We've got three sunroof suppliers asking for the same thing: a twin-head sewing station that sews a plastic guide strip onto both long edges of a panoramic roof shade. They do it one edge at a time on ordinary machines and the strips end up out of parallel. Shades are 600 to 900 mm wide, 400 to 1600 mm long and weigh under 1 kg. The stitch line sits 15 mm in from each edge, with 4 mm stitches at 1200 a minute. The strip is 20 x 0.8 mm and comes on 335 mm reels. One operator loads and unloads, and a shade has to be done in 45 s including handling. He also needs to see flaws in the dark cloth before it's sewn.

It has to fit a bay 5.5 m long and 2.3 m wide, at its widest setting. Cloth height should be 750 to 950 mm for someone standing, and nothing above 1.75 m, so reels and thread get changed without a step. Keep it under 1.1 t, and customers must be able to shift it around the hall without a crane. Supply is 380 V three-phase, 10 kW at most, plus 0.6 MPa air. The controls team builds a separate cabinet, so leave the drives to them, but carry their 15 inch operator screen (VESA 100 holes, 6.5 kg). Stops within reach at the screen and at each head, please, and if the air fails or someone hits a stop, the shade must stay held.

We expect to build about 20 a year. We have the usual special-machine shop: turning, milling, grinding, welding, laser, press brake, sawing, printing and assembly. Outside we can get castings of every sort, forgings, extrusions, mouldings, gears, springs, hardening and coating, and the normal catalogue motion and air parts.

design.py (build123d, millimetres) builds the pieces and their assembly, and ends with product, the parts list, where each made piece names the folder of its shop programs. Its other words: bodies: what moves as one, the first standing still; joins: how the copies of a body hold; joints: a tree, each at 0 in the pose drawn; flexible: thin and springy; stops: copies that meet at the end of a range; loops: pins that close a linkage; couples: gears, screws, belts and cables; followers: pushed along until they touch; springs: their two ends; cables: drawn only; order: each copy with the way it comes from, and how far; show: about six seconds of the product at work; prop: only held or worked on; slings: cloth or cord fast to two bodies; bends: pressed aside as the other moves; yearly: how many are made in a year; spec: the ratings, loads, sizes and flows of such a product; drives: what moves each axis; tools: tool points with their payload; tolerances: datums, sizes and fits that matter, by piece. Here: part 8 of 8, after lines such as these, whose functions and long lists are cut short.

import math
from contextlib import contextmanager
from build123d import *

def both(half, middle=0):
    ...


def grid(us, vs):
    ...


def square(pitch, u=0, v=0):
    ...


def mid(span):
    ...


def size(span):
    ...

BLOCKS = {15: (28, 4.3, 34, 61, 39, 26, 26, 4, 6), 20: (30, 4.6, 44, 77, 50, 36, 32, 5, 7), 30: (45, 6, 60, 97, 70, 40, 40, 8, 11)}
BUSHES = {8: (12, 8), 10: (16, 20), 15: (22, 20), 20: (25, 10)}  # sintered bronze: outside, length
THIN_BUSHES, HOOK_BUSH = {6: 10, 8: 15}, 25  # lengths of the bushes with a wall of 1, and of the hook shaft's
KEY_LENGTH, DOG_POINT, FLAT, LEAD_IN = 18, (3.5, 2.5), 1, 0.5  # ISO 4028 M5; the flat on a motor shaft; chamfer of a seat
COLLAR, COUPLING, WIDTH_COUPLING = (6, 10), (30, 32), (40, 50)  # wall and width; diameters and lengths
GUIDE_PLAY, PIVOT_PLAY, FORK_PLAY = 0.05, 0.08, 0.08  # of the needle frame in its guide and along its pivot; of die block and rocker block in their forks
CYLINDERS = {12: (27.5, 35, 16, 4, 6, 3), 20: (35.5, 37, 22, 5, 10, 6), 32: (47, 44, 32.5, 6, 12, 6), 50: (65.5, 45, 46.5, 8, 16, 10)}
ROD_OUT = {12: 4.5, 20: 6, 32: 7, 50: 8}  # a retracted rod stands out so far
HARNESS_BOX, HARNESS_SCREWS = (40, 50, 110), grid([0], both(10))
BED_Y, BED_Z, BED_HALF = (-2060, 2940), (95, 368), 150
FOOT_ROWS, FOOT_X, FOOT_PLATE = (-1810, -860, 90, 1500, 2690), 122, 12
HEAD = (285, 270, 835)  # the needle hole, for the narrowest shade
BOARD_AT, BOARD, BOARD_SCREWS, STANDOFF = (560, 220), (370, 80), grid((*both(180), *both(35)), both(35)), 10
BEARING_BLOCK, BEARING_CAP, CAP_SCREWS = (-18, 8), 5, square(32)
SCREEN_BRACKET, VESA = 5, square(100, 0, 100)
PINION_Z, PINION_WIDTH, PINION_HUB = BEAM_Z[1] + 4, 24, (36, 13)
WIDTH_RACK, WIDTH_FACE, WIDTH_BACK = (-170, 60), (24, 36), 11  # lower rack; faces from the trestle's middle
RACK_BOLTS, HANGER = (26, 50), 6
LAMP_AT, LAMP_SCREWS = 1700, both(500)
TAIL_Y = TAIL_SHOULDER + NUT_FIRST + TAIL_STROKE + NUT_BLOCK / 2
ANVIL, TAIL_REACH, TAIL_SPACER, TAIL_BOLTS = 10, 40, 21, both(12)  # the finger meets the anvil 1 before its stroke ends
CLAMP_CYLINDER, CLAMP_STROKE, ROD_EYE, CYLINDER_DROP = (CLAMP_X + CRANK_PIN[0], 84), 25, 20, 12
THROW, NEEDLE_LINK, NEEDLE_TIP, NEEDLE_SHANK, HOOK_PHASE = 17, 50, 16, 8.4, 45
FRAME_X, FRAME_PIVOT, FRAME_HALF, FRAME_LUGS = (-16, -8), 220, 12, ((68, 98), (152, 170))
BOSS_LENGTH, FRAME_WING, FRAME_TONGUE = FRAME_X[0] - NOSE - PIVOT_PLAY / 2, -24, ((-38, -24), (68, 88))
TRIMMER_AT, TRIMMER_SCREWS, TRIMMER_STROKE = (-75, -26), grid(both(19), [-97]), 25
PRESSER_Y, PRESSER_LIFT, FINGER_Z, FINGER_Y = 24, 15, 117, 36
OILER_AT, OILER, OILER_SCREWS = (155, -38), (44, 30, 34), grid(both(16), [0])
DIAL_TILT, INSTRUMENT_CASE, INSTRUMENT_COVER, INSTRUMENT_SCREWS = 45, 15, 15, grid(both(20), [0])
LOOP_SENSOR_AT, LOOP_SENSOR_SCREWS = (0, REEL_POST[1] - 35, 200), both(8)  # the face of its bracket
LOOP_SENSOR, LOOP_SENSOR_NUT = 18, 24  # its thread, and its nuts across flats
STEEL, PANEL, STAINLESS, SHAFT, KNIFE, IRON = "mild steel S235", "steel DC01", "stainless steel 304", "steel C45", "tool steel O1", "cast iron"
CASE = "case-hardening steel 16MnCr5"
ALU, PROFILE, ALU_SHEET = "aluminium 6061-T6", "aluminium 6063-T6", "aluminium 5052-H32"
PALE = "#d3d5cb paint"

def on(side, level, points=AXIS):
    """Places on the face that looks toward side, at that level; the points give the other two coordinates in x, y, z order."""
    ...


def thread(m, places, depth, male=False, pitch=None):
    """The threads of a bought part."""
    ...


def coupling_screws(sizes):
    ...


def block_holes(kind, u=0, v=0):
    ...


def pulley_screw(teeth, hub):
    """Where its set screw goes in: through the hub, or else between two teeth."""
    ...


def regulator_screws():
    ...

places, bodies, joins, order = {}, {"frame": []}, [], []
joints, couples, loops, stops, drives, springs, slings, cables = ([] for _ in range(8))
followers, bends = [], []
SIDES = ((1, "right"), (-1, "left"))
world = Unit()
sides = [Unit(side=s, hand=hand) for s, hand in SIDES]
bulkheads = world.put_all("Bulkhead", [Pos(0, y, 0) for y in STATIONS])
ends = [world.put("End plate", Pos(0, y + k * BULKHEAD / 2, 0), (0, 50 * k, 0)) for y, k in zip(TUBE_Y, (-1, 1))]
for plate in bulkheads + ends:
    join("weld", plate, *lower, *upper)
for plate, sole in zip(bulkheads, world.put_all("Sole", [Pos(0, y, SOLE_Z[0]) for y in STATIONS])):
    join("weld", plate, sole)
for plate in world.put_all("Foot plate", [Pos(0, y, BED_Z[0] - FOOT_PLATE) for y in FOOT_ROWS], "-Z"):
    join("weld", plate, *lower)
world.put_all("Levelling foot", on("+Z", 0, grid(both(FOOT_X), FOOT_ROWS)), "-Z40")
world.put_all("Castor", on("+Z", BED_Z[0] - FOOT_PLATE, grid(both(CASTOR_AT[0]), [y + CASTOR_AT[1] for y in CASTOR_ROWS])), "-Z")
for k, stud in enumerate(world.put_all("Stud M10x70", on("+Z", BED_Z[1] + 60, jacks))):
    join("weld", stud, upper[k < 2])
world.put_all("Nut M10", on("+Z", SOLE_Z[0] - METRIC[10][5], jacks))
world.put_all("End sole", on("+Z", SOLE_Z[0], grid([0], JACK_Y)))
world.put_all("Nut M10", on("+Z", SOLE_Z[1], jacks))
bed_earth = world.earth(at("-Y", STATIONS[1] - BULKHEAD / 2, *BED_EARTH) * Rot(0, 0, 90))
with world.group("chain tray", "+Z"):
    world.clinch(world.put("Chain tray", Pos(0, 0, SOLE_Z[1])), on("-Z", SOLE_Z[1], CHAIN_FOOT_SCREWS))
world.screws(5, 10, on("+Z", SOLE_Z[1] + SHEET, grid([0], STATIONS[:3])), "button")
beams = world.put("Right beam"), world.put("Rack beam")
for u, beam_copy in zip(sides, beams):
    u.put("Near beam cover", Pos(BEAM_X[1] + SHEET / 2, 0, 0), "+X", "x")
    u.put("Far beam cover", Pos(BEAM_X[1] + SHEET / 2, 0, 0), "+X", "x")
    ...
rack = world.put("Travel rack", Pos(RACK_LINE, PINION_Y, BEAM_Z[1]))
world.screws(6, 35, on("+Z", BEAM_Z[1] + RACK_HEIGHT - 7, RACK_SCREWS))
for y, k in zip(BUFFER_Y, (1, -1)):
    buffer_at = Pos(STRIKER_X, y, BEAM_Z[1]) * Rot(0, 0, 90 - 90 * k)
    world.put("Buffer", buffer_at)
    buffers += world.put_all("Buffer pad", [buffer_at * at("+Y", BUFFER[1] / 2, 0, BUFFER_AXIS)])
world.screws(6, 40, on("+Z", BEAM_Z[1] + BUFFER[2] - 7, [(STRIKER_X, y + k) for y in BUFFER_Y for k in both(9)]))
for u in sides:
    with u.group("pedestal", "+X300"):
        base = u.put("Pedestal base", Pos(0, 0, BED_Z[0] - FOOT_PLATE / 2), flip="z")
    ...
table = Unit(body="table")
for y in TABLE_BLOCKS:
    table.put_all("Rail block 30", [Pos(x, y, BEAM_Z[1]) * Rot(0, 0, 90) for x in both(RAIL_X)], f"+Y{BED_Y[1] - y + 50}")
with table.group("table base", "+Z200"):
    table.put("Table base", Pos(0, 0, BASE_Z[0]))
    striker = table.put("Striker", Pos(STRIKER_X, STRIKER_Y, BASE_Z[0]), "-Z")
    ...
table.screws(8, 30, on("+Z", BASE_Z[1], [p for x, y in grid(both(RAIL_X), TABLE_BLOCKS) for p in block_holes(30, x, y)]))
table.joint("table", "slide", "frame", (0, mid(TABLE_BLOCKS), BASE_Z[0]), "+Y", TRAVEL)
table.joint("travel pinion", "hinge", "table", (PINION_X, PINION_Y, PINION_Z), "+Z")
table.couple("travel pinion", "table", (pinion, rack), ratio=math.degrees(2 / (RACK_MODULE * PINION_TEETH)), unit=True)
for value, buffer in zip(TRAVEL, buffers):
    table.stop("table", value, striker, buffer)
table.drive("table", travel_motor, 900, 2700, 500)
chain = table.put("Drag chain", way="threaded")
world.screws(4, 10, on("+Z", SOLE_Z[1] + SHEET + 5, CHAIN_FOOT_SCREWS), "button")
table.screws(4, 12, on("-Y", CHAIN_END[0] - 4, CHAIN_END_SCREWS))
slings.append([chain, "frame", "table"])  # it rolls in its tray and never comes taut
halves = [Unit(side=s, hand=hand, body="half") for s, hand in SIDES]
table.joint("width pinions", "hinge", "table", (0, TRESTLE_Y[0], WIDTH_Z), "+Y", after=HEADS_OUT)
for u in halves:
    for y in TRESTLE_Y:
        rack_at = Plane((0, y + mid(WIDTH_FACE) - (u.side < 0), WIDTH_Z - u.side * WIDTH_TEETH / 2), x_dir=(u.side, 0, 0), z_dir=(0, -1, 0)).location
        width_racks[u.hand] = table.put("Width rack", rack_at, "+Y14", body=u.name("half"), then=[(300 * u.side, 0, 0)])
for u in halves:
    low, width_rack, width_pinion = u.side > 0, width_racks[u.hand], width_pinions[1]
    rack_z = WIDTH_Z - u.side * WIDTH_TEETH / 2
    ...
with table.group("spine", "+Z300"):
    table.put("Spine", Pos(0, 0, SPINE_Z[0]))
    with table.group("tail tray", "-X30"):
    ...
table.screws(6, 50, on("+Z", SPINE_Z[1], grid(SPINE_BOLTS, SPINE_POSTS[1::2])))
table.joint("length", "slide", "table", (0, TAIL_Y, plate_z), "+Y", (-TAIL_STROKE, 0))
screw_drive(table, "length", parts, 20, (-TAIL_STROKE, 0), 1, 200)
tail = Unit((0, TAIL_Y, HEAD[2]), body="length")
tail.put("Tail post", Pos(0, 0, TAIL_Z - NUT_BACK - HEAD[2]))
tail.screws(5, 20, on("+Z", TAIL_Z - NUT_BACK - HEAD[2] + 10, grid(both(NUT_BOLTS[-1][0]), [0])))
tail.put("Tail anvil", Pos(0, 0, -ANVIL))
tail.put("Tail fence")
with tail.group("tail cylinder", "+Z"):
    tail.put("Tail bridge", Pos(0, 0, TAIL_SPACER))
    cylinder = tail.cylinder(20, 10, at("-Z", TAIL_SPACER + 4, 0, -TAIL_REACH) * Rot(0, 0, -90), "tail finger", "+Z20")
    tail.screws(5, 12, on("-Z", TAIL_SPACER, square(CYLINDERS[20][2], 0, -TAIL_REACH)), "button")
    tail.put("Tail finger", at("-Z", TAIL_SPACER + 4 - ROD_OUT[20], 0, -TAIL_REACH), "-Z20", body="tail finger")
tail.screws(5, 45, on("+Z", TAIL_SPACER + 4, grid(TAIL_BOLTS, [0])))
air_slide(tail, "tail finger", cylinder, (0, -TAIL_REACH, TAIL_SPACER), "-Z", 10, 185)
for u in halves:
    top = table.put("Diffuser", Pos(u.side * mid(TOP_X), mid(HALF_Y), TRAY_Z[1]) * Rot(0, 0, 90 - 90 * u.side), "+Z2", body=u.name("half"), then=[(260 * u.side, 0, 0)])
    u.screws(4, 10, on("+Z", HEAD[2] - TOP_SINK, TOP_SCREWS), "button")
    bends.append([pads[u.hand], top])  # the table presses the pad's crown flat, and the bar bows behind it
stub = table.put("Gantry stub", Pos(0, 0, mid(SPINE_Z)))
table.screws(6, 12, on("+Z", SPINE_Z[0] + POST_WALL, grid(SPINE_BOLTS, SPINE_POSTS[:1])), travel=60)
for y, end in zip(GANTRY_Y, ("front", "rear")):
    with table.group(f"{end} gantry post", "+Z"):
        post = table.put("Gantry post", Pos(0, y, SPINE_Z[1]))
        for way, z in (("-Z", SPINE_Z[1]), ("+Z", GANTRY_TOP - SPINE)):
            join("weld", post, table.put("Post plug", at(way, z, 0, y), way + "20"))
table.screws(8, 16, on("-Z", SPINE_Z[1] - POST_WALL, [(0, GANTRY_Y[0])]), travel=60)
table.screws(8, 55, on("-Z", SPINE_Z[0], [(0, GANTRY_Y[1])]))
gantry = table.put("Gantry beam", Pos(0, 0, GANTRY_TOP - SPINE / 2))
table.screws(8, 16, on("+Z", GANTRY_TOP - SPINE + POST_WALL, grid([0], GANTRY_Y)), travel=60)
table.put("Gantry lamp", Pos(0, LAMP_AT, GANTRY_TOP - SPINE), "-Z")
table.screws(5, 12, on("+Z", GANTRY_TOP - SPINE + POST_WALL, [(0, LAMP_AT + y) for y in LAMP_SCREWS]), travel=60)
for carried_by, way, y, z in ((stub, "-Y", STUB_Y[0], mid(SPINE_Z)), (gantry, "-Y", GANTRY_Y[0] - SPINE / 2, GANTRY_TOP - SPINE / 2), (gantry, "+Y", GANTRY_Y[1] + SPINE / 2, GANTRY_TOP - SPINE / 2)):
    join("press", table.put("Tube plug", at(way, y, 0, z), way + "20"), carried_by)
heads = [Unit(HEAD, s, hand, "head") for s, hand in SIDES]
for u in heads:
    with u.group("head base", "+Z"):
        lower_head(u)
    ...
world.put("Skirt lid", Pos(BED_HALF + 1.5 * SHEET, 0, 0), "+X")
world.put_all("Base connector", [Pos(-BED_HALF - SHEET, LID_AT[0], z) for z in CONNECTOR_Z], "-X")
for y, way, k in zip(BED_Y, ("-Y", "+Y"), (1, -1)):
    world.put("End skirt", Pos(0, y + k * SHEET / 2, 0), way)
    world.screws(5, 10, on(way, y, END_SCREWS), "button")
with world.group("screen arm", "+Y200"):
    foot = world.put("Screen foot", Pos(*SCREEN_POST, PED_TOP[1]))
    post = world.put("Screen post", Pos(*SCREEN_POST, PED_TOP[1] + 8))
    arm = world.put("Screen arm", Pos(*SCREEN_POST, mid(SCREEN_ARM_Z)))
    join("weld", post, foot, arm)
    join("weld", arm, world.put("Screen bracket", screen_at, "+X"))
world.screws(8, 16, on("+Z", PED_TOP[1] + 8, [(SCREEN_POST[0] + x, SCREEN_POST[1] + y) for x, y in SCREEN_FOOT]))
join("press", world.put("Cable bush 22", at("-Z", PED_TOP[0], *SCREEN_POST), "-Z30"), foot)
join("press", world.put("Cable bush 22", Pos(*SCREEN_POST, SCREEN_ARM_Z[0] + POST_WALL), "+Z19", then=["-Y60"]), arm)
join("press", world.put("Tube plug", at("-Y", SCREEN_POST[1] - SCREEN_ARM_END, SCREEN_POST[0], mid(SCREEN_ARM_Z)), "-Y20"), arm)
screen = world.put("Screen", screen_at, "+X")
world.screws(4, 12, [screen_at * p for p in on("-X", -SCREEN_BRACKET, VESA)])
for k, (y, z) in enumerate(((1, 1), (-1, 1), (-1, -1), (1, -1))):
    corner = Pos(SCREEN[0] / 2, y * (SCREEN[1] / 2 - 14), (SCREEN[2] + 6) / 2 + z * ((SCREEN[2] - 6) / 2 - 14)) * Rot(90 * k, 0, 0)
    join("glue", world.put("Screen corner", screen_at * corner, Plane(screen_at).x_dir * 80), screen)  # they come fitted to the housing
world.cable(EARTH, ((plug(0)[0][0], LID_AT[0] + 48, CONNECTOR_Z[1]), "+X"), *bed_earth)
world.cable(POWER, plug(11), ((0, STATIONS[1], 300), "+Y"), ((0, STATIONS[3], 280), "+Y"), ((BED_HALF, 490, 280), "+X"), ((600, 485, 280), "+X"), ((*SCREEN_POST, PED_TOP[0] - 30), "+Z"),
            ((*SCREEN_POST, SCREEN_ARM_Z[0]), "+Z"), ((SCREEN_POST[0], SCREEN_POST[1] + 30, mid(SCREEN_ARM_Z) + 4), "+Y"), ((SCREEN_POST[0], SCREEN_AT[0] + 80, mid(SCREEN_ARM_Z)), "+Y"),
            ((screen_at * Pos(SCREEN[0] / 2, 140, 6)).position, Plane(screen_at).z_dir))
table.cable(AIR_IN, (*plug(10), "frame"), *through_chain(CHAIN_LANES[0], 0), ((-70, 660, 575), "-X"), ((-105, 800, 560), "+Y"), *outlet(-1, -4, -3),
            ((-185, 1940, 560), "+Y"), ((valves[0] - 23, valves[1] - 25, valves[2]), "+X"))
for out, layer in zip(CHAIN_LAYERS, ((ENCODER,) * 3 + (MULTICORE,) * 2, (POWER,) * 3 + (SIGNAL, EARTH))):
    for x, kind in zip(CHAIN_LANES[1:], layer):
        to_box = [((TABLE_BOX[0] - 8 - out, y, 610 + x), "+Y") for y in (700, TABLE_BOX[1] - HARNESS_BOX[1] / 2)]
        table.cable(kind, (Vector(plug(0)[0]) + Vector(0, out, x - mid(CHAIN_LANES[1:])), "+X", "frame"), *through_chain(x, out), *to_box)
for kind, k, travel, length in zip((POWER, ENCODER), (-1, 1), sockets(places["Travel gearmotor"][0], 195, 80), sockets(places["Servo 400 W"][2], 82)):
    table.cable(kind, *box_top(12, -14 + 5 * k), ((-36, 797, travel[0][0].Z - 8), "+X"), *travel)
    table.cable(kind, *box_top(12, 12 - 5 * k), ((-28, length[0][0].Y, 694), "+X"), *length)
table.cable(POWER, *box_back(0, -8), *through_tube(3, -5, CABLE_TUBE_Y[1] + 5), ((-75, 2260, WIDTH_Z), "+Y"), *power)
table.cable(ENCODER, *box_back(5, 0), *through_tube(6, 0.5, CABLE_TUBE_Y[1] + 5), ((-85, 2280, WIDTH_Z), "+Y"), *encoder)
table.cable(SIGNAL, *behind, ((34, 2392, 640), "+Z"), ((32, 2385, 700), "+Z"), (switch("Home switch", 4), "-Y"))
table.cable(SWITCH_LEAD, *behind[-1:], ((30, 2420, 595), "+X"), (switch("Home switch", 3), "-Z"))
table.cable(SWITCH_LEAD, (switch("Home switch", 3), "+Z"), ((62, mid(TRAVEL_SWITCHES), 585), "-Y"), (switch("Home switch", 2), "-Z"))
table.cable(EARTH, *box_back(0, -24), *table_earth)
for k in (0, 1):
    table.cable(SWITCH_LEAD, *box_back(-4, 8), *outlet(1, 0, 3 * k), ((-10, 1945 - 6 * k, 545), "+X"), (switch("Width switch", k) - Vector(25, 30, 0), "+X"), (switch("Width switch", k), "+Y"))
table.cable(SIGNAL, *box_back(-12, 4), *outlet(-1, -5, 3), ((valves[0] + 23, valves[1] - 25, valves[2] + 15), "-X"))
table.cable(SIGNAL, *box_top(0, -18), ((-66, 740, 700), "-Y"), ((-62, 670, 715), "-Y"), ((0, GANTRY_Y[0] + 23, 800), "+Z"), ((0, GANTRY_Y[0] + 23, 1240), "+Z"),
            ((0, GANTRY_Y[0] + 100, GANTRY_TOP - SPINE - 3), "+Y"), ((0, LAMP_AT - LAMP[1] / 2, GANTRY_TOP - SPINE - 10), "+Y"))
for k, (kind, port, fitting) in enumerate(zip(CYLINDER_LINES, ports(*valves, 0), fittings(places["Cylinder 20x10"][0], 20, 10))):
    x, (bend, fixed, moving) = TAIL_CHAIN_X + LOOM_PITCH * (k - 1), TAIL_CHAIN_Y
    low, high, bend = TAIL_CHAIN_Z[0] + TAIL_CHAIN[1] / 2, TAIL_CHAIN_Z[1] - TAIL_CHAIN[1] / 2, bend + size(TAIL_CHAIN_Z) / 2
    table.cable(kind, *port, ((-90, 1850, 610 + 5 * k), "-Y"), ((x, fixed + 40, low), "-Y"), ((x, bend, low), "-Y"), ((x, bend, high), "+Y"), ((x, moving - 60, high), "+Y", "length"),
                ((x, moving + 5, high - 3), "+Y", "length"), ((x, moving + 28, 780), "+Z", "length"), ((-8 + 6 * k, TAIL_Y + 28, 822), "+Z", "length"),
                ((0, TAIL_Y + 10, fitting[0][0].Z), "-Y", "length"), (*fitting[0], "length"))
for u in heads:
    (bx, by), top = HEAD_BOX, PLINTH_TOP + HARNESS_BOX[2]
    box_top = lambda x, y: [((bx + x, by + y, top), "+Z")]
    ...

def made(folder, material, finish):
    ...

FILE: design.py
def unit(name, finish, grams, threads=(), material="steel"):
    return {"bought": name, "finish": finish, "material": material, "grams": grams, **({"threads": list(threads)} if threads else {})}


def bronze_bush(d, outer, length):
    return unit(f"sintered bronze bush {d} x {outer} x {length}", "bronze", round(math.pi / 4 * (outer**2 - d**2) * length * 0.0068, 1), material="sintered bronze")


def pulley(teeth, d, grams, hub=False):
    screw = pulley_screw(teeth, hub)
    return unit(f"timing pulley HTD 5M, {teeth} teeth, 15 mm belt, bore {d}" + " with keyway" * (not hub), "aluminium", grams, thread(5, screw, screw[0].position.X - d / 2), "aluminium 6061")


def close_faces(*points):
    """The faces at these points place the needle against the hook."""
    return {"general": "ISO 2768-mK", "features": [{"at": point, "place": 0.02} for point in points]}


def tongue_faces(xs, z):
    return close_faces(*[[x, mid(FRAME_TONGUE[0]), z] for x in xs])


def pair(joint, value):
    return {f"{hand} {joint}": value for _, hand in SIDES}


def stitch(degrees):
    """Needle and needle feed turn together, from needle-up."""
    return {**pair("main shaft", -degrees), **pair("presser feed", -degrees)}


product = {
    "name": "Twin-head sewing station for sunroof shades",
    "yearly": 20,
    "pieces": {
        "Bulkhead": made("bulkhead", STEEL, PALE),
        "Lower tube": made("lower_tube", STEEL, PALE),
        "Lower tube left": made("lower_tube_left", STEEL, PALE),
        "Upper tube": made("upper_tube", STEEL, PALE),
        "Upper tube left": made("upper_tube_left", STEEL, PALE),
        "End plate": made("end_plate", STEEL, PALE),
        "Sole": made("sole", STEEL, PALE),
        "Foot plate": made("foot_plate", STEEL, PALE),
        "Levelling foot": unit("levelling foot M16 x 100 with lock nut, steel base 80, 800 kg", "zinc steel", 450, thread(16, on("+Z", 118), 118 - BED_Z[0] + FOOT_PLATE, True)),
        "Castor": unit("stem castor 50, M12, 100 kg", "black plastic", 350, thread(12, on("+Z", 14), 14, True)),
        "End sole": made("end_sole", STEEL, "zinc steel"),
        "Earth lug": unit("serrated ring terminal M5 for 2.5 mm2", "nickel", 1.5, material="copper"),
        "Chain tray": made("chain_tray", PANEL, "black paint"),
        "Clinch nut": {"bought": "CLINCH M4"},
        "Right beam": made("right_beam", PROFILE, "aluminium"),
        "Rack beam": made("rack_beam", PROFILE, "aluminium"),
        "Near beam cover": made("near_beam_cover", STAINLESS, "brushed stainless"),
        "Far beam cover": made("far_beam_cover", STAINLESS, "brushed stainless"),
        "Beam bracket": made("beam_bracket", ALU, "#6f706a paint"),
        "Large washer": unit("large washer ISO 7093, 6.4 x 18 x 1.6", "zinc steel", 2.8),
        "Bed rail": unit("profile rail and carriage 30, standard, 38.7 kN", "ground steel", 22200),
        "Beam cap": unit("push-in end cap for profile 70 x 75", "black plastic", 35, material="PA6"),
        "Travel rack": unit("rack and pinion set, module 2, 24 teeth", "blackened steel", 11650),
        "Buffer": made("buffer", ALU, "aluminium"),
        "Buffer pad": unit("polyurethane buffer 20 x 30 with M6 stud, 20 J", "black rubber", 16, thread(6, on("+Z", 0), 8, True), "rubber"),
        "Pedestal base": made("pedestal_base", STEEL, PALE),
        "Pedestal post": made("pedestal_post", STEEL, PALE),
        "Right pedestal top": made("right_pedestal_top", STEEL, PALE),
        "Tie plate": made("tie_plate", STEEL, PALE),
        "Standoff": unit("hexagon standoff M3 x 10, male and female", "brass", 2, thread(3, on("+Z", STANDOFF), 6) + thread(3, on("+Z", 0), 6, True), "brass C360"),
        "IO board": made("io_board", "FR4", "green"),
        "Slide bar": made("slide_bar", ALU, "aluminium"),
        "Slide rail": unit("profile rail and carriage 20, standard, 17.8 kN", "ground steel", 1430),
        "Rail block 20": unit("profile rail and carriage 20, standard, 17.8 kN", "ground steel", 300, thread(BLOCKS[20][7], on("+Z", BLOCKS[20][0], block_holes(20)), BLOCKS[20][8])),
        "Ball screw 20x5": unit("ball screw and nut 20 x 5", "bright steel", 650, thread(15, on("+Z", BEARING_BLOCK[0]), 20, True, 1)),
        "Ball nut 20x5": unit("ball screw and nut 20 x 5", "grey steel", 340),
        "Nut block": made("nut_block", ALU, "aluminium"),
        "Bumper": made("bumper", "rubber NBR", "black rubber"),
        "Bearing block": made("bearing_block", ALU, "aluminium"),
        "Bearing 6002 outer": {"bought": "BEARING 6002"},
        "Bearing 6002 inner": {"bought": "BEARING 6002"},
        "Home switch": unit("inductive proximity switch M8, factor 1, range 4 mm, PNP, 24 V, with lock nut", "nickel", 25, thread(8, on("+Z", 0), 30, True)),
        "Bearing cap": made("bearing_cap", STEEL, "zinc steel"),
        "Lock nut": unit("bearing lock nut M15 x 1", "blackened steel", 18, thread(15, on("+Z", 8), 8, pitch=1)),
        "Coupling 12": unit("jaw coupling 30 with set screws, bores 12 and 14, 12.5 N m", "aluminium", 45, thread(5, on("+X", COUPLING[0] / 2, grid([0], coupling_screws(COUPLING))), 7.5), "aluminium 6061"),
        "Motor seat": made("motor_seat", ALU, "aluminium"),
        "Servo 400 W": unit("AC servo motor 400 W 220 V, 1.3 N m, 3000 rpm, 17-bit multi-turn absolute encoder", "black paint", 1210),
        "Servo 400 W shaft": unit("AC servo motor 400 W 220 V, 1.3 N m, 3000 rpm, 17-bit multi-turn absolute encoder", "ground steel", 90),
        "Duct spacer": unit("spacer sleeve 5.3 x 10 x 12", "zinc steel", 5),
        "Duct cover": made("duct_cover", PANEL, "#383a40 paint"),
        "Cable bush 26": unit("push-in cable bush with cord grip, for a 26 mm hole", "black plastic", 2, material="PA6"),
        "Left pedestal top": made("left_pedestal_top", STEEL, PALE),
        "Duct cover left": made("duct_cover_left", PANEL, "#383a40 paint"),
        "Rail block 30": unit("profile rail and carriage 30, standard, 38.7 kN", "ground steel", 880, thread(BLOCKS[30][7], on("+Z", BLOCKS[30][0], block_holes(30)), BLOCKS[30][8])),
        "Table base": made("table_base", ALU, "aluminium"),
        "Striker": made("striker", ALU, "aluminium"),
        "Trestle": made("trestle", ALU, "aluminium"),
        "Cable tube": made("cable_tube", PROFILE, "aluminium"),
        "Conduit bush": unit("push-on end bush for a 22 mm conduit", "black plastic", 1, material="PA6"),
        "Spacer 15x12.5": unit("ground spacer sleeve 15 x 19 x 12.5", "ground steel", 10),
        "Width pinion": unit("rack and pinion set, module 1, 28 teeth", "blackened steel", 70),
        "Width shaft": made("width_shaft", "hardened shaft steel", "ground steel"),
        "Key": unit("parallel key DIN 6885 A, 5 x 5 x 18", "bright steel", 3.3),
        "Pinion pin": unit("spring pin ISO 8752 5 x 24", "blackened steel", 2.4, material="spring steel"),
        "Spacer 15x1": unit("shim ring 15 x 19 x 1", "ground steel", 0.8),
        "Collar 15": unit("set collar 15 x 27 x 10", "blackened steel", 30, thread(5, on("+X", 15 / 2 + COLLAR[0], [(0, COLLAR[1] / 2)]), COLLAR[0])),
        "Rack shoe": made("rack_shoe", "phosphor bronze", "bronze"),
        "Width switch": unit("inductive proximity switch M8, short, range 4 mm, PNP, 24 V, with lock nut", "nickel", 22, thread(8, on("+Z", 0), 30, True)),
        "Nip guard": made("nip_guard", ALU, "aluminium"),
        "Width coupling": unit("jaw coupling 40 with keyways, bores 15 and 14, 21 N m rated, 42 N m peak", "aluminium", 135, thread(5, on("+X", WIDTH_COUPLING[0] / 2, grid([0], coupling_screws(WIDTH_COUPLING))), 12.5), "aluminium 6061"),
        "Spine post": made("spine_post", ALU, "aluminium"),
        "Width gearmotor": unit("AC servo motor 400 W 220 V with planetary reducer 10:1, 12 N m, 17-bit multi-turn absolute encoder", "black paint", 2310),
        "Width gearmotor shaft": unit("AC servo motor 400 W 220 V with planetary reducer 10:1, 12 N m, 17-bit multi-turn absolute encoder", "ground steel", 90),
        "Stop pin": unit("grooved pin ISO 8745, 4 x 30", "bright steel", 3),
        "Valve island": unit("island of three 5/2 double-solenoid valves with detents, a pressure regulator and two switch inputs each, 24 V 1 W, push-in ports", "black plastic", 380, material="aluminium 6061"),
        "Harness box": unit("distribution box with keyed sockets for motors, encoders and sensors, 250 V 16 A", "light grey plastic", 260, thread(4, on("-Z", 0, HARNESS_SCREWS), 12), "PA6"),
        "Reducer plate": made("reducer_plate", STEEL, "zinc steel"),
        "Travel gearmotor": unit("AC servo motor 750 W 220 V with planetary reducer 10:1, 22 N m, 17-bit multi-turn absolute encoder", "black paint", 5030),
        "Travel gearmotor shaft": unit("AC servo motor 750 W 220 V with planetary reducer 10:1, 22 N m, 17-bit multi-turn absolute encoder", "ground steel", 170),
        "Travel pinion": unit("rack and pinion set, module 2, 24 teeth", "blackened steel", 350, thread(5, on("+X", PINION_HUB[0] / 2, [(0, PINION_WIDTH + PINION_HUB[1] / 2)]), 8.5)),
        "Pinion guard": made("pinion_guard", "acetal (POM)", "black plastic"),
        "Drag chain": {**unit("thin-walled drag chain of 40 links, inside 22 x 50, pitch 40, bend radius 48, with end brackets", "black plastic", 420, material="PA6"), "flexible": True},
        "Width rack": unit("rack and pinion set, module 1, 28 teeth", "blackened steel", 240, thread(4, on("+Z", size(WIDTH_FACE) / 2, grid(RACK_BOLTS, [-6.5])), size(WIDTH_FACE))),
        "Cross rail": unit("profile rail and carriage 15, standard, 11.4 kN", "ground steel", 300),
        "Rail block 15": unit("profile rail and carriage 15, standard, 11.4 kN", "ground steel", 180, thread(BLOCKS[15][7], on("+Z", BLOCKS[15][0], block_holes(15)), BLOCKS[15][8])),
        "Cross stop": made("cross_stop", "structural steel S355", "zinc steel"),
        "Front carrier": made("front_carrier", ALU, "aluminium"),
        "Rib": made("rib", ALU, "aluminium"),
        "Bush 20": bronze_bush(20, *BUSHES[20]),
        "Cylinder spacer": unit("spacer sleeve 8.4 x 16 x 12", "zinc steel", 14),
        "Cylinder 50x25": unit("compact air cylinder 50 x 25, double-acting, 0.6 MPa, with two end switches and pilot-operated check valves", "aluminium", 520, thread(CYLINDERS[50][3], on("+Z", 0, square(CYLINDERS[50][2])), 2 * CYLINDERS[50][3]), "aluminium 6061"),
        "Cylinder 50x25 rod": unit("compact air cylinder 50 x 25, double-acting, 0.6 MPa, with two end switches and pilot-operated check valves", "chrome", 155, thread(CYLINDERS[50][5], on("+Z", ROD_OUT[50]), 2 * CYLINDERS[50][5])),
        "Rod eye": unit("rod eye M10, bore 8", "zinc steel", 30, thread(10, on("+Z", 0), 15, True)),
        "Low hanger": made("low_hanger", ALU, "aluminium"),
        "Rear carrier": made("rear_carrier", ALU, "aluminium"),
        "Clamp crank": made("clamp_crank", SHAFT, "blackened steel"),
        "Clamp shaft": made("clamp_shaft", SHAFT, "ground steel"),
        "Cross pin": unit("spring pin ISO 8752 6 x 32", "blackened steel", 5, material="spring steel"),
        "Cylinder link": made("cylinder_link", STEEL, "zinc steel"),
        "Eye pin": made("eye_pin", SHAFT, "bright steel"),
        "Washer": {"bought": "ISO7089 M6"},
        "Stop nut": {"bought": "ISO7040 M6"},
        "Light tray": made("light_tray", ALU_SHEET, "#a9aaa6 paint"),
        "Light bar": unit("LED bar 1000, 24 V 14 W, self-adhesive", "white plastic", 250, material="PC"),
        "Tray end": made("tray_end", ALU, "#a9aaa6 paint"),
        "Box back": made("box_back", ALU, PALE),
        "Box dowel": {"bought": "ISO2338 4x16"},
        "Arm shaft": made("arm_shaft", SHAFT, "ground steel"),
        "Box link": made("box_link", STEEL, "zinc steel"),

        "Link pin": made("link_pin", SHAFT, "bright steel"),
        "Box cup": made("box_cup", ALU, PALE),
        "Clamp arm": made("clamp_arm", ALU, "aluminium"),
        "Clamp bar": made("clamp_bar", ALU, "aluminium"),
        "Clamp pad": made("clamp_pad", "rubber EPDM", "light grey rubber"),
        "High hanger": made("high_hanger", ALU, "aluminium"),
        "Light tray left": made("light_tray_left", ALU_SHEET, "#a9aaa6 paint"),
        "Spine": made("spine", ALU, "aluminium"),
        "Tail tray": made("tail_tray", PANEL, "black paint"),
        "Tail rail": unit("profile rail and carriage 15, standard, 11.4 kN", "ground steel", 1840),
        "Tail plate": made("tail_plate", ALU, "aluminium"),
        "Screw pad": made("screw_pad", ALU, "aluminium"),
        "Ball screw 20x20": unit("ball screw and nut 20 x 20", "bright steel", 3200, thread(15, on("+Z", BEARING_BLOCK[0]), 20, True, 1)),
        "Ball nut 20x20": unit("ball screw and nut 20 x 20", "grey steel", 340),
        "Tail chain": {**unit("one-piece band drag chain 12 x 15, bend radius 24, with end brackets", "black plastic", 70, material="PA6"), "flexible": True},
        "Tail post": made("tail_post", ALU, "aluminium"),
        "Tail anvil": made("tail_anvil", ALU, "aluminium"),
        "Tail fence": made("tail_fence", ALU, "aluminium"),
        "Tail bridge": made("tail_bridge", STEEL, "zinc steel"),
        "Cylinder 20x10": unit("compact air cylinder 20 x 10, double-acting, non-rotating rod, 0.6 MPa, with two end switches", "aluminium", 75, thread(CYLINDERS[20][3], on("+Z", 0, square(CYLINDERS[20][2])), 2 * CYLINDERS[20][3]), "aluminium 6061"),
        "Cylinder 20x10 rod": unit("compact air cylinder 20 x 10, double-acting, non-rotating rod, 0.6 MPa, with two end switches", "chrome", 25, thread(CYLINDERS[20][5], on("+Z", ROD_OUT[20]), 2 * CYLINDERS[20][5])),
        "Tail finger": unit("rubber-tipped thrust pad 14 x 10, M6", "black rubber", 6, thread(6, on("+Z", 0), 9, True), "rubber"),
        "Diffuser": made("diffuser", "acrylic", "white plastic"),
        "Gantry stub": made("gantry_stub", STEEL, PALE),
        "Gantry post": made("gantry_post", STEEL, PALE),
        "Tray riser": made("tray_riser", STEEL, PALE),
        "Post plug": made("post_plug", STEEL, PALE),
        "Gantry beam": made("gantry_beam", STEEL, PALE),
        "Gantry lamp": unit("LED machine light 1200, 24 V 30 W", "white plastic", 900, thread(5, on("+Z", 0, grid([0], LAMP_SCREWS)), 12), "PC"),
        "Tube plug": unit("plug for square tube 40 x 3", "black plastic", 8, material="HDPE"),
        "Head base": made("head_base", IRON, PALE),
        "Bush 10": bronze_bush(10, *BUSHES[10]),
        "Bush 15x22x25": bronze_bush(15, BUSHES[15][0], HOOK_BUSH),
        "Bush 15": bronze_bush(15, *BUSHES[15]),
        "Dowel": {"bought": "ISO2338 10x20"},
        "Hook shaft": made("hook_shaft", "hardened shaft steel", "ground steel"),
        "Feed crank": made("feed_crank", STEEL, "blackened steel"),
        "Feed rod": made("feed_rod", "phosphor bronze", "bronze"),
        "Feed eccentric": made("feed_eccentric", SHAFT, "bright steel"),
        "Feed shaft": made("feed_shaft", "hardened shaft steel", "ground steel"),
        "Jack shaft": made("jack_shaft", "hardened shaft steel", "ground steel"),
        "Collar 10": unit("set collar 10 x 22 x 10", "blackened steel", 20, thread(5, on("+X", 10 / 2 + COLLAR[0], [(0, COLLAR[1] / 2)]), COLLAR[0])),
        "Hook": unit("rotary hook for needle system 134, with bobbin case and bobbin", "chrome", 60, thread(5, on("+X", 10, [(0, 20.4)]), 5)),
        "Bobbin case": unit("rotary hook for needle system 134, with bobbin case and bobbin", "nickel", 15),
        "Feed arm": made("feed_arm", STEEL, "blackened steel"),
        "Feed dog": made("feed_dog", CASE, "blackened steel"),
        "Oil pan": made("oil_pan", STAINLESS, "brushed stainless"),
        "Drip mat": unit("oil-absorbent felt mat 255 x 154 x 3, self-adhesive", "light grey fabric", 25, material="felt"),
        "Saddle": made("saddle", ALU, "#b9b8ae paint"),
        "Saddle left": made("saddle_left", ALU, "#b9b8ae paint"),
        "Motor plate": made("motor_plate", ALU, PALE),
        "Servo 750 W": unit("AC servo motor 750 W 220 V, 2.4 N m, 3000 rpm, 17-bit multi-turn absolute encoder", "black paint", 2630),
        "Servo 750 W shaft": unit("AC servo motor 750 W 220 V, 2.4 N m, 3000 rpm, 17-bit multi-turn absolute encoder", "ground steel", 170),
        "Plinth": made("plinth", STAINLESS, "brushed stainless"),
        "Inner feeder plate": made("inner_feeder_plate", ALU, "aluminium"),
        "Outer feeder plate": made("outer_feeder_plate", ALU, "aluminium"),
        "Plate post": made("plate_post", ALU, "aluminium"),
        "Bearing 6001 outer": {"bought": "BEARING 6001"},
        "Bearing 6001 inner": {"bought": "BEARING 6001"},
        "Servo 200 W": unit("AC servo motor 200 W 220 V, 0.64 N m, 3000 rpm, 17-bit multi-turn absolute encoder", "black paint", 810),
        "Servo 200 W shaft": unit("AC servo motor 200 W 220 V, 0.64 N m, 3000 rpm, 17-bit multi-turn absolute encoder", "ground steel", 90),
        "Pulley 16 bore 14": pulley(16, 14, 25, True),
        "Idler": unit("eccentric belt tensioner with toothed idler HTD 5M, 28 teeth, on ball bearings", "aluminium", 50, material="aluminium 6061"),
        "Idler hub": unit("eccentric belt tensioner with toothed idler HTD 5M, 28 teeth, on ball bearings", "zinc steel", 60),
        "Spacer 12x40": unit("ground spacer sleeve 12 x 16 x 40", "ground steel", 27),
        "Pulley 48 bore 12": pulley(48, 12, 260, True),
        "Strip belt": {**unit("timing belt HTD 5M, 15 wide, endless, 440 long", "black rubber", 21, material="rubber"), "flexible": True},
        "Roller shaft": made("roller_shaft", "hardened shaft steel", "ground steel"),
        "Collar 12": unit("set collar 12 x 24 x 10", "blackened steel", 25, thread(5, on("+X", 12 / 2 + COLLAR[0], [(0, COLLAR[1] / 2)]), COLLAR[0])),
        "Feed roller": made("feed_roller", SHAFT, "bright steel"),
        "Roller tyre": unit("polyurethane roller tyre 28 x 36 x 22, 80 Shore A", "#c8a040 rubber", 10, material="rubber"),
        "Spring block": made("spring_block", ALU, "aluminium"),
        "Pinch spring": made("pinch_spring", "spring steel", "bright steel"),
        "Pinch arm": made("pinch_arm", ALU, "aluminium"),
        "Pinch roller": made("pinch_roller", "acetal (POM)", "white plastic"),
        "Pinch pin": made("pinch_pin", SHAFT, "bright steel"),
        "Cutter bracket": made("cutter_bracket", STEEL, "zinc steel"),
        "Strip knife": made("strip_knife", KNIFE, "bright steel"),
        "Needle plate": made("needle_plate", STAINLESS, "polished stainless"),
        "Bobbin sensor": unit("reflective fibre-optic sensing head with lens, 30 mm", "black plastic", 8, material="ABS"),
        "Shelf bracket": made("shelf_bracket", ALU, PALE),
        "Cloth shelf": made("cloth_shelf", ALU_SHEET, "aluminium"),
        "Counter-knife": {**unit("sprung counter-knife for a thread trimmer, 8 x 0.6, hardened and ground", "bright steel", 1.4, material="spring steel"), "flexible": True},
        "Trimmer bracket": made("trimmer_bracket", STEEL, "zinc steel"),
        "Cylinder 12x25": unit("compact air cylinder 12 x 25, double-acting, non-rotating rod, 0.6 MPa, with two end switches", "aluminium", 45, thread(CYLINDERS[12][3], on("+Z", 0, square(CYLINDERS[12][2])), 2 * CYLINDERS[12][3]), "aluminium 6061"),
        "Cylinder 12x25 rod": unit("compact air cylinder 12 x 25, double-acting, non-rotating rod, 0.6 MPa, with two end switches", "chrome", 15, thread(CYLINDERS[12][5], on("+Z", ROD_OUT[12]), 2 * CYLINDERS[12][5])),
        "Trimmer knife": made("trimmer_knife", KNIFE, "bright steel"),
        "Knife guide": made("knife_guide", "phosphor bronze", "bronze"),
        "Strip channel": made("strip_channel", STAINLESS, "polished stainless"),
        "Lower knife": made("lower_knife", KNIFE, "bright steel"),
        "Channel lid": made("channel_lid", STAINLESS, "polished stainless"),
        "Strip chute": made("strip_chute", ALU, "aluminium"),
        "Belt guard": made("belt_guard", "acrylic", "clear"),
        "Head arm": made("head_arm", IRON, PALE),
        "Face dowel": {"bought": "ISO2338 3x12"},
        "Bush 8": bronze_bush(8, *BUSHES[8]),
        "Pivot boss": made("pivot_boss", SHAFT, "bright steel"),
        "Lock washer": unit("wedge-lock washer pair M6, 13.5 x 2.5", "zinc steel", 2),
        "Main shaft": made("main_shaft", "hardened shaft steel", "ground steel"),
        "Needle crank": made("needle_crank", SHAFT, "blackened steel"),
        "Take-up lever": made("take_up_lever", "aluminium 7075-T6", "aluminium"),
        "Die block": made("die_block", "phosphor bronze", "bronze"),
        "Needle link": made("needle_link", "phosphor bronze", "bronze"),
        "Crank pin": made("crank_pin", CASE, "ground steel"),
        "Top cover": made("top_cover", ALU, PALE),
        "Rocker plate": made("rocker_plate", ALU, "aluminium"),
        "Hood end": made("hood_end", ALU, PALE),
        "Rocker eccentric": made("rocker_eccentric", SHAFT, "bright steel"),
        "Rocker block": made("rocker_block", "phosphor bronze", "bronze"),
        "Presser guide": made("presser_guide", "brass C360", "brass"),
        "Hood roof": made("hood_roof", STEEL, PALE),
        "Cylinder 32x15": unit("compact air cylinder 32 x 15, double-acting, rod thread M6, 0.6 MPa, with two end switches", "aluminium", 157, thread(CYLINDERS[32][3], on("+Z", 0, square(CYLINDERS[32][2])), 2 * CYLINDERS[32][3]), "aluminium 6061"),
        "Cylinder 32x15 rod": unit("compact air cylinder 32 x 15, double-acting, rod thread M6, 0.6 MPa, with two end switches", "chrome", 52, thread(CYLINDERS[32][5], on("+Z", ROD_OUT[32]), 2 * CYLINDERS[32][5])),
        "Presser bar": made("presser_bar", SHAFT, "ground steel"),
        "Oiler": unit("wick oiler 35 ml with four outlets and a filler cap", "clear", 60, thread(4, on("+Z", 0, OILER_SCREWS), 8), "PC"),
        "Needle frame": made("needle_frame", SHAFT, "blackened steel"),
        "Bush 8x10x15": bronze_bush(8, 10, THIN_BUSHES[8]),
        "Bush 6x8x10": bronze_bush(6, 8, THIN_BUSHES[6]),
        "Thread guide": unit("thread guide, wire eye on an M4 stud", "chrome", 2, thread(4, on("+Z", 0), 4, True)),
        "Needle bar clamp": made("needle_bar_clamp", SHAFT, "blackened steel"),
        "Needle bar": made("needle_bar", "hardened shaft steel", "ground steel"),
        "Needle bar guide": unit("thread guide for an 8 mm needle bar", "chrome", 0.5, material="spring steel"),
        "Needle": unit("sewing needle, system 134, size 160", "chrome", 0.6),
        "Inner bar block": made("inner_bar_block", "phosphor bronze", "bronze"),
        "Inner spring": made("inner_spring", "spring steel", "bright steel"),
        "Inner bar": made("inner_bar", "hardened shaft steel", "ground steel"),
        "Inner foot": made("inner_foot", SHAFT, "chrome"),
        "Lifting pin": unit("spring pin ISO 8752 3 x 20", "blackened steel", 0.7, material="spring steel"),
        "Frame guide": made("frame_guide", "phosphor bronze", "bronze"),
        "Frame pin": made("frame_pin", CASE, "ground steel"),
        "Face plate": made("face_plate", ALU, PALE),
        "Presser foot": made("presser_foot", SHAFT, "dark grey paint"),
        "Thread tension": unit("thread tension assembly with stud, discs, check spring and release solenoid 24 V 2 W", "nickel", 45, thread(6, on("+Z", 0), 6, True)),
        "Pre-tension": unit("thread pre-tension with stud M6, discs and spring", "dark grey paint", 20, thread(6, on("+Z", 0), 11, True)),
        "Thread sensor": unit("piezo thread sensing head with ceramic eye", "black plastic", 12, material="ABS"),
        "Thread nipper": unit("electromagnetic needle thread clamp, 24 V 2 W", "blackened steel", 40),
        "Take-up guard": made("take_up_guard", STAINLESS, "brushed stainless"),
        "Needle lamp": unit("LED spot lamp, 24 V 3 W", "white paint", 90, thread(5, on("-Z", 0), 9), "aluminium 6061"),
        "Lamp sink": unit("finned heat sink 34 x 70 x 8, for an LED spot", "black paint", 35, material="aluminium 6061"),
        "Hood front": made("hood_front", PANEL, PALE),
        "Round plug": unit("rubber blanking plug for a 14 mm hole", "black rubber", 1, material="rubber NBR"),
        "Square plug": unit("rubber blanking plug for a 16 x 16 mm hole", "black rubber", 2, material="rubber NBR"),
        "Foot regulator": unit("miniature air regulator 0.02 to 0.2 MPa with gauge and reverse flow, push-in ports", "#83847c plastic", 110, thread(4, regulator_screws(), 9), "aluminium 6061"),
        "Rating plate": made("rating_plate", ALU_SHEET, "#4a4538 paint"),
        "Hood back": made("hood_back", PANEL, PALE),
        "Stop button": unit("emergency stop button 22 mm, two NC contacts, 24 V 3 A", "red plastic", 45, thread(22, on("+Z", 0), 14, True, 1), "PA6"),
        "Button nut": unit("panel nut M22 x 1", "black plastic", 3, thread(22, on("+Z", 6), 6, pitch=1), "PA6"),
        "Small side cover": made("small_side_cover", ALU, "#e0e1d8 paint"),
        "Large side cover": made("large_side_cover", ALU, "#e0e1d8 paint"),
        "Pulley 30 bore 19": pulley(30, 19, 72),
        "Pulley 30 bore 15": pulley(30, 15, 80),
        "Pulley 20 bore 15": pulley(20, 15, 28),
        "Pulley 40 bore 15": pulley(40, 15, 150),
        "Motor belt": {**unit("timing belt HTD 5M, 15 wide, endless, 480 long", "black rubber", 24, material="rubber"), "flexible": True},
        "Hook belt": {**unit("timing belt HTD 5M, 15 wide, endless, 530 long", "black rubber", 26, material="rubber"), "flexible": True},
        "Main belt": {**unit("timing belt HTD 5M, 15 wide, endless, 935 long", "black rubber", 46, material="rubber"), "flexible": True},
        "Hook idler post": made("hook_idler_post", SHAFT, "bright steel"),
        "Main idler post": made("main_idler_post", SHAFT, "bright steel"),
        "Belt cover": made("belt_cover", PANEL, PALE),
        "Motor cover": made("motor_cover", PANEL, "white paint"),
        "Handwheel": made("handwheel", ALU, PALE),
        "Monitor bracket": made("monitor_bracket", PANEL, "black paint"),
        "Thread monitor": unit("thread break monitor, 24 V, for a piezo eyelet", "#e4e5ea plastic", 70, material="ABS"),
        "Thread monitor case": unit("thread break monitor, 24 V, for a piezo eyelet", "black plastic", 150, thread(4, on("-Z", 0, INSTRUMENT_SCREWS), 9), "ABS"),
        "Counter bracket": made("counter_bracket", PANEL, "black paint"),
        "Bobbin counter": unit("bobbin thread counter with fibre amplifier, 24 V", "#e4e5e0 plastic", 110, material="ABS"),
        "Bobbin counter case": unit("bobbin thread counter with fibre amplifier, 24 V", "black plastic", 270, thread(4, on("-Z", 0, INSTRUMENT_SCREWS), 9), "ABS"),
        "Post shoe": made("post_shoe", ALU, "aluminium"),
        "Reel post": made("reel_post", PROFILE, "aluminium"),
        "Slot nut": unit("slot nut for slot 8, 30 long, two threads M5", "zinc steel", 19, thread(5, on("+Z", -1, grid([0], LOOP_SENSOR_SCREWS)), 8.5)),
        "Sensor bracket": made("sensor_bracket", STAINLESS, "brushed stainless"),
        "Loop sensor": unit("photoelectric switch M18 with background suppression, 20 to 200 mm on black, PNP, 24 V, with two nuts", "nickel", 45, thread(LOOP_SENSOR, on("+Z", 0), 24, True, 1), "brass C360"),
        "Sensor nut": unit("sensor nut M18 x 1", "nickel", 8, thread(LOOP_SENSOR, on("+Z", 4), 4, pitch=1), "brass C360"),
        "Reel shelf": made("reel_shelf", ALU, PALE),
        "Cable bush 12": unit("push-in cable bush with cord grip, for a 12 mm hole", "black plastic", 0.8, material="PA6"),
        "Spindle cheek": made("spindle_cheek", ALU, PALE),
        "Motor cheek": made("motor_cheek", ALU, PALE),
        "Reel belt": {**unit("timing belt HTD 5M, 15 wide, endless, 665 long", "black rubber", 33, material="rubber"), "flexible": True},
        "Reel spindle": made("reel_spindle", SHAFT, "bright steel"),
        "Reel motor": unit("AC induction motor 6 W 220 V with planetary gear head 60, 18:1, 0.54 N m, 75 rpm", "black paint", 1000),
        "Reel motor shaft": unit("AC induction motor 6 W 220 V with planetary gear head 60, 18:1, 0.54 N m, 75 rpm", "ground steel", 90),
        "End cheek": made("end_cheek", ALU, PALE),
        "Reel vent": unit("push-in louvre for a 112 x 48 opening", "black plastic", 30, material="ABS"),
        "Reel hood": made("reel_hood", PANEL, PALE),
        "Reel": unit("reel 335 of plastic guide strip 20 x 0.8", "#86a4dc plastic", 420, material="PS"),
        "Strip coil": unit("reel 335 of plastic guide strip 20 x 0.8", "#3b3d4c plastic", 1100, material="PP"),
        "Reel nut": unit("knurled hand nut M12", "#7f9a4e plastic", 30, thread(12, on("+Z", 20), 20), "PA6"),
        "Mast": made("mast", STEEL, "light grey paint"),
        "Mast holder": made("mast_holder", ALU, PALE),
        "Spool arm": made("spool_arm", ALU, "light grey paint"),
        "Spool pin": unit("hardened spool pin 6 x 150 with knurled end", "ground steel", 33),
        "Spool plate": made("spool_plate", "acetal (POM)", "light grey plastic"),
        "Thread cone": {**unit("cone of polyester thread", "#9c9c9a fabric", 220, material="PET"), "prop": True},
        "Lower guide arm": made("lower_guide_arm", ALU, "light grey paint"),
        "Thread hook": made("thread_hook", STAINLESS, "stainless steel"),
        "Upper guide arm": made("upper_guide_arm", ALU, "light grey paint"),
        "Mast cap": unit("knob 18 x 10 with M6 stud", "black plastic", 5, thread(6, on("+Z", 0), 8, True), "PA6"),
        "Bobbin": unit("rotary hook for needle system 134, with bobbin case and bobbin", "nickel", 12),
        "Head base left": made("head_base_left", IRON, PALE),
        "Hook left": unit("left-hand rotary hook for needle system 134, with bobbin case and bobbin", "chrome", 60, thread(5, on("-X", -10, [(0, 20.4)]), 5)),
        "Bobbin case left": unit("left-hand rotary hook for needle system 134, with bobbin case and bobbin", "nickel", 15),
        "Feed dog left": made("feed_dog_left", CASE, "blackened steel"),
        "Plinth left": made("plinth_left", STAINLESS, "brushed stainless"),
        "Inner feeder plate left": made("inner_feeder_plate_left", ALU, "aluminium"),
        "Outer feeder plate left": made("outer_feeder_plate_left", ALU, "aluminium"),
        "Spring block left": made("spring_block_left", ALU, "aluminium"),
        "Needle plate left": made("needle_plate_left", STAINLESS, "polished stainless"),
        "Trimmer knife left": made("trimmer_knife_left", KNIFE, "bright steel"),
        "Strip channel left": made("strip_channel_left", STAINLESS, "polished stainless"),
        "Channel lid left": made("channel_lid_left", STAINLESS, "polished stainless"),
        "Belt guard left": made("belt_guard_left", "acrylic", "clear"),
        "Head arm left": made("head_arm_left", IRON, PALE),
        "Needle frame left": made("needle_frame_left", SHAFT, "blackened steel"),
        "Belt cover left": made("belt_cover_left", PANEL, PALE),
        "Motor cover left": made("motor_cover_left", PANEL, "white paint"),
        "Sensor amplifier": unit("fibre sensor amplifier, 24 V", "#1676c8 plastic", 90, thread(4, on("-Z", 0, INSTRUMENT_SCREWS), 9), "ABS"),
        "Amplifier plate": made("amplifier_plate", PANEL, PALE),
        "Bobbin left": unit("left-hand rotary hook for needle system 134, with bobbin case and bobbin", "nickel", 12),
        "Near skirt": made("near_skirt", PANEL, PALE),
        "Far skirt": made("far_skirt", PANEL, PALE),
        "Connector skirt": made("connector_skirt", PANEL, PALE),
        "Skirt lid": made("skirt_lid", PANEL, "#8b8c86 paint"),
        "Base connector": unit("heavy-duty modular connector, size 24 B, 500 V 16 A, with six modules for motors, encoders, signals and air", "grey paint", 700, material="aluminium A380"),
        "End skirt": made("end_skirt", PANEL, PALE),
        "Way cover": made("way_cover", PANEL, "black paint"),
        "Pedestal cover": made("pedestal_cover", PANEL, PALE),
        "Green panel": made("green_panel", "acrylic", "#05300b plastic"),
        "Screen foot": made("screen_foot", STEEL, PALE),
        "Screen post": made("screen_post", STEEL, PALE),
        "Screen arm": made("screen_arm", STEEL, PALE),
        "Screen bracket": made("screen_bracket", STEEL, PALE),
        "Cable bush 22": unit("push-in cable bush with cord grip, for a 22 mm hole", "black plastic", 3, material="PA6"),
        "Screen": unit("15 inch touch screen in a control housing with start, reset and emergency stop buttons, 24 V 25 W", "aluminium", 6500, thread(4, on("-X", 0, VESA), 9), "aluminium 6063"),
        "Screen corner": unit("corner guard of the control housing", "black plastic", 25, material="PA6"),
        "Button screw M3x4": {"bought": "ISO7380 M3x4"},
        "Button screw M3x6": {"bought": "ISO7380 M3x6"},
        "Button screw M3x8": {"bought": "ISO7380 M3x8"},
        "Button screw M3x12": {"bought": "ISO7380 M3x12"},
        "Button screw M4x8": {"bought": "ISO7380 M4x8"},
        "Button screw M4x10": {"bought": "ISO7380 M4x10"},
        "Button screw M4x12": {"bought": "ISO7380 M4x12"},
        "Button screw M5x8": {"bought": "ISO7380 M5x8"},
        "Button screw M5x10": {"bought": "ISO7380 M5x10"},
        "Button screw M5x12": {"bought": "ISO7380 M5x12"},
        "Button screw M5x14": {"bought": "ISO7380 M5x14"},
        "Button screw M5x16": {"bought": "ISO7380 M5x16"},
        "Button screw M5x20": {"bought": "ISO7380 M5x20"},
        "Button screw M5x45": {"bought": "ISO7380 M5x45"},
        "Button screw M6x12": {"bought": "ISO7380 M6x12"},
        "Cap screw M3x6": {"bought": "ISO4762 M3x6"},
        "Cap screw M3x10": {"bought": "ISO4762 M3x10"},
        "Cap screw M4x12": {"bought": "ISO4762 M4x12"},
        "Cap screw M4x16": {"bought": "ISO4762 M4x16"},
        "Cap screw M4x20": {"bought": "ISO4762 M4x20"},
        "Cap screw M4x25": {"bought": "ISO4762 M4x25"},
        "Cap screw M4x30": {"bought": "ISO4762 M4x30"},
        "Cap screw M4x40": {"bought": "ISO4762 M4x40"},
        "Cap screw M4x50": {"bought": "ISO4762 M4x50"},
        "Cap screw M5x12": {"bought": "ISO4762 M5x12"},
        "Cap screw M5x16": {"bought": "ISO4762 M5x16"},
        "Cap screw M5x20": {"bought": "ISO4762 M5x20"},
        "Cap screw M5x30": {"bought": "ISO4762 M5x30"},
        "Cap screw M5x45": {"bought": "ISO4762 M5x45"},
        "Cap screw M5x50": {"bought": "ISO4762 M5x50"},
        "Cap screw M6x12": {"bought": "ISO4762 M6x12"},
        "Cap screw M6x14": {"bought": "ISO4762 M6x14"},
        "Cap screw M6x16": {"bought": "ISO4762 M6x16"},
        "Cap screw M6x20": {"bought": "ISO4762 M6x20"},
        "Cap screw M6x25": {"bought": "ISO4762 M6x25"},
        "Cap screw M6x30": {"bought": "ISO4762 M6x30"},
        "Cap screw M6x35": {"bought": "ISO4762 M6x35"},
        "Cap screw M6x40": {"bought": "ISO4762 M6x40"},
        "Cap screw M6x50": {"bought": "ISO4762 M6x50"},
        "Cap screw M6x70": {"bought": "ISO4762 M6x70"},
        "Cap screw M6x80": {"bought": "ISO4762 M6x80"},
        "Cap screw M8x16": {"bought": "ISO4762 M8x16"},
        "Cap screw M8x25": {"bought": "ISO4762 M8x25"},
        "Cap screw M8x30": {"bought": "ISO4762 M8x30"},
        "Cap screw M8x40": {"bought": "ISO4762 M8x40"},
        "Cap screw M8x45": {"bought": "ISO4762 M8x45"},
        "Cap screw M8x55": {"bought": "ISO4762 M8x55"},
        "Countersunk screw M3x8": {"bought": "ISO10642 M3x8"},
        "Countersunk screw M4x10": {"bought": "ISO10642 M4x10"},
        "Countersunk screw M4x12": {"bought": "ISO10642 M4x12"},
        "Countersunk screw M6x25": {"bought": "ISO10642 M6x25"},
        "Dog screw M5x8": unit("set screw with dog point ISO 4028, M5 x 8", "blackened steel", 0.7, thread(5, on("+Z", 0), 8 - DOG_POINT[1], True)),
        "Nut M10": {"bought": "ISO4032 M10"},
        "Set screw M3x3": {"bought": "ISO4026 M3x3"},
        "Set screw M5x5": {"bought": "ISO4026 M5x5"},
        "Stud M10x70": {"bought": "ROD M10x70"},
    },
    "bodies": bodies, "joins": joins, "joints": joints, "couples": couples, "loops": loops, "stops": stops,
    "drives": drives, "followers": followers, "bends": bends, "springs": springs, "slings": slings, "cables": cables, "order": order,
    "tools": [{"on": "Tail anvil-1", "at": [0, TAIL_Y - TAIL_REACH, HEAD[2]], "payload_kg": 5},
              *[{"on": f"Needle-{k}", "at": u.point((0, 0, NEEDLE_TIP)), "payload_kg": 0} for k, u in enumerate(heads, 1)]],
    "show": [
        {"move": {"right half": 100, **pair("head", 100), "length": -400}, "seconds": 0.8},
        {"move": {**pair("clamp", -CLAMP_STROKE), "tail finger": 10}, "seconds": 0.5},
        {"move": {"table": -1600}, "seconds": 1},
        {"move": pair("presser foot", PRESSER_LIFT), "seconds": 0.2},
        {"move": {"table": -450, **stitch(8 * 360 - 60), **pair("strip feed", 3660), **pair("reel", -470)}, "seconds": 2.2, "steady": True},
        # the catcher goes into the loop at 300 degrees and cuts at 65, with the take-up at its top; the head then turns back to needle-up
        {"move": {**pair("strip knife", 10), **pair("trimmer", TRIMMER_STROKE)}, "seconds": 0.15},
        {"move": stitch(8 * 360 + 65), "seconds": 0.15},
        {"move": {**pair("strip knife", 0), **pair("trimmer", 0)}, "seconds": 0.15},
        {"move": {**stitch(8 * 360), **pair("presser foot", 0)}, "seconds": 0.2},
        {"move": {"table": 0}, "seconds": 0.4},
        {"move": {**pair("clamp", 0), "tail finger": 0}, "seconds": 0.4},
    ],
    # The dowel holes are reamed through both pieces at assembly, and each bed rail, clamped on, is the jig for its beam's holes.
    # Pivot boss, tongue and guide of the needle frame are finished to a gauge.
    # Sheets and plates that are too large to tumble have their cut edges broken 0.3 by hand before they are coated.
    "tolerances": {"together": [["Head arm", "Face plate"], ["Head arm left", "Face plate"], ["Head base", "Head arm"], ["Head base left", "Head arm left"],
                                ["Box back", "Box cup"]],
                   "Pivot boss": close_faces([6, 0, 0], [6, 0, BOSS_LENGTH]),
                   "Needle frame": tongue_faces(FRAME_X, mid(FRAME_TONGUE[1])),
                   "Needle frame left": tongue_faces([-x for x in FRAME_X], mid(FRAME_TONGUE[1])),
                   "Frame guide": tongue_faces(both((size(FRAME_X) + GUIDE_PLAY) / 2, mid(FRAME_X)), 0)},
    "spec": {"size": [None, 5000, None], "grams": 960000, "volts": 380, "watts": 10000, "mates": [["Screen bracket-1", "VESA 100"]]},
}
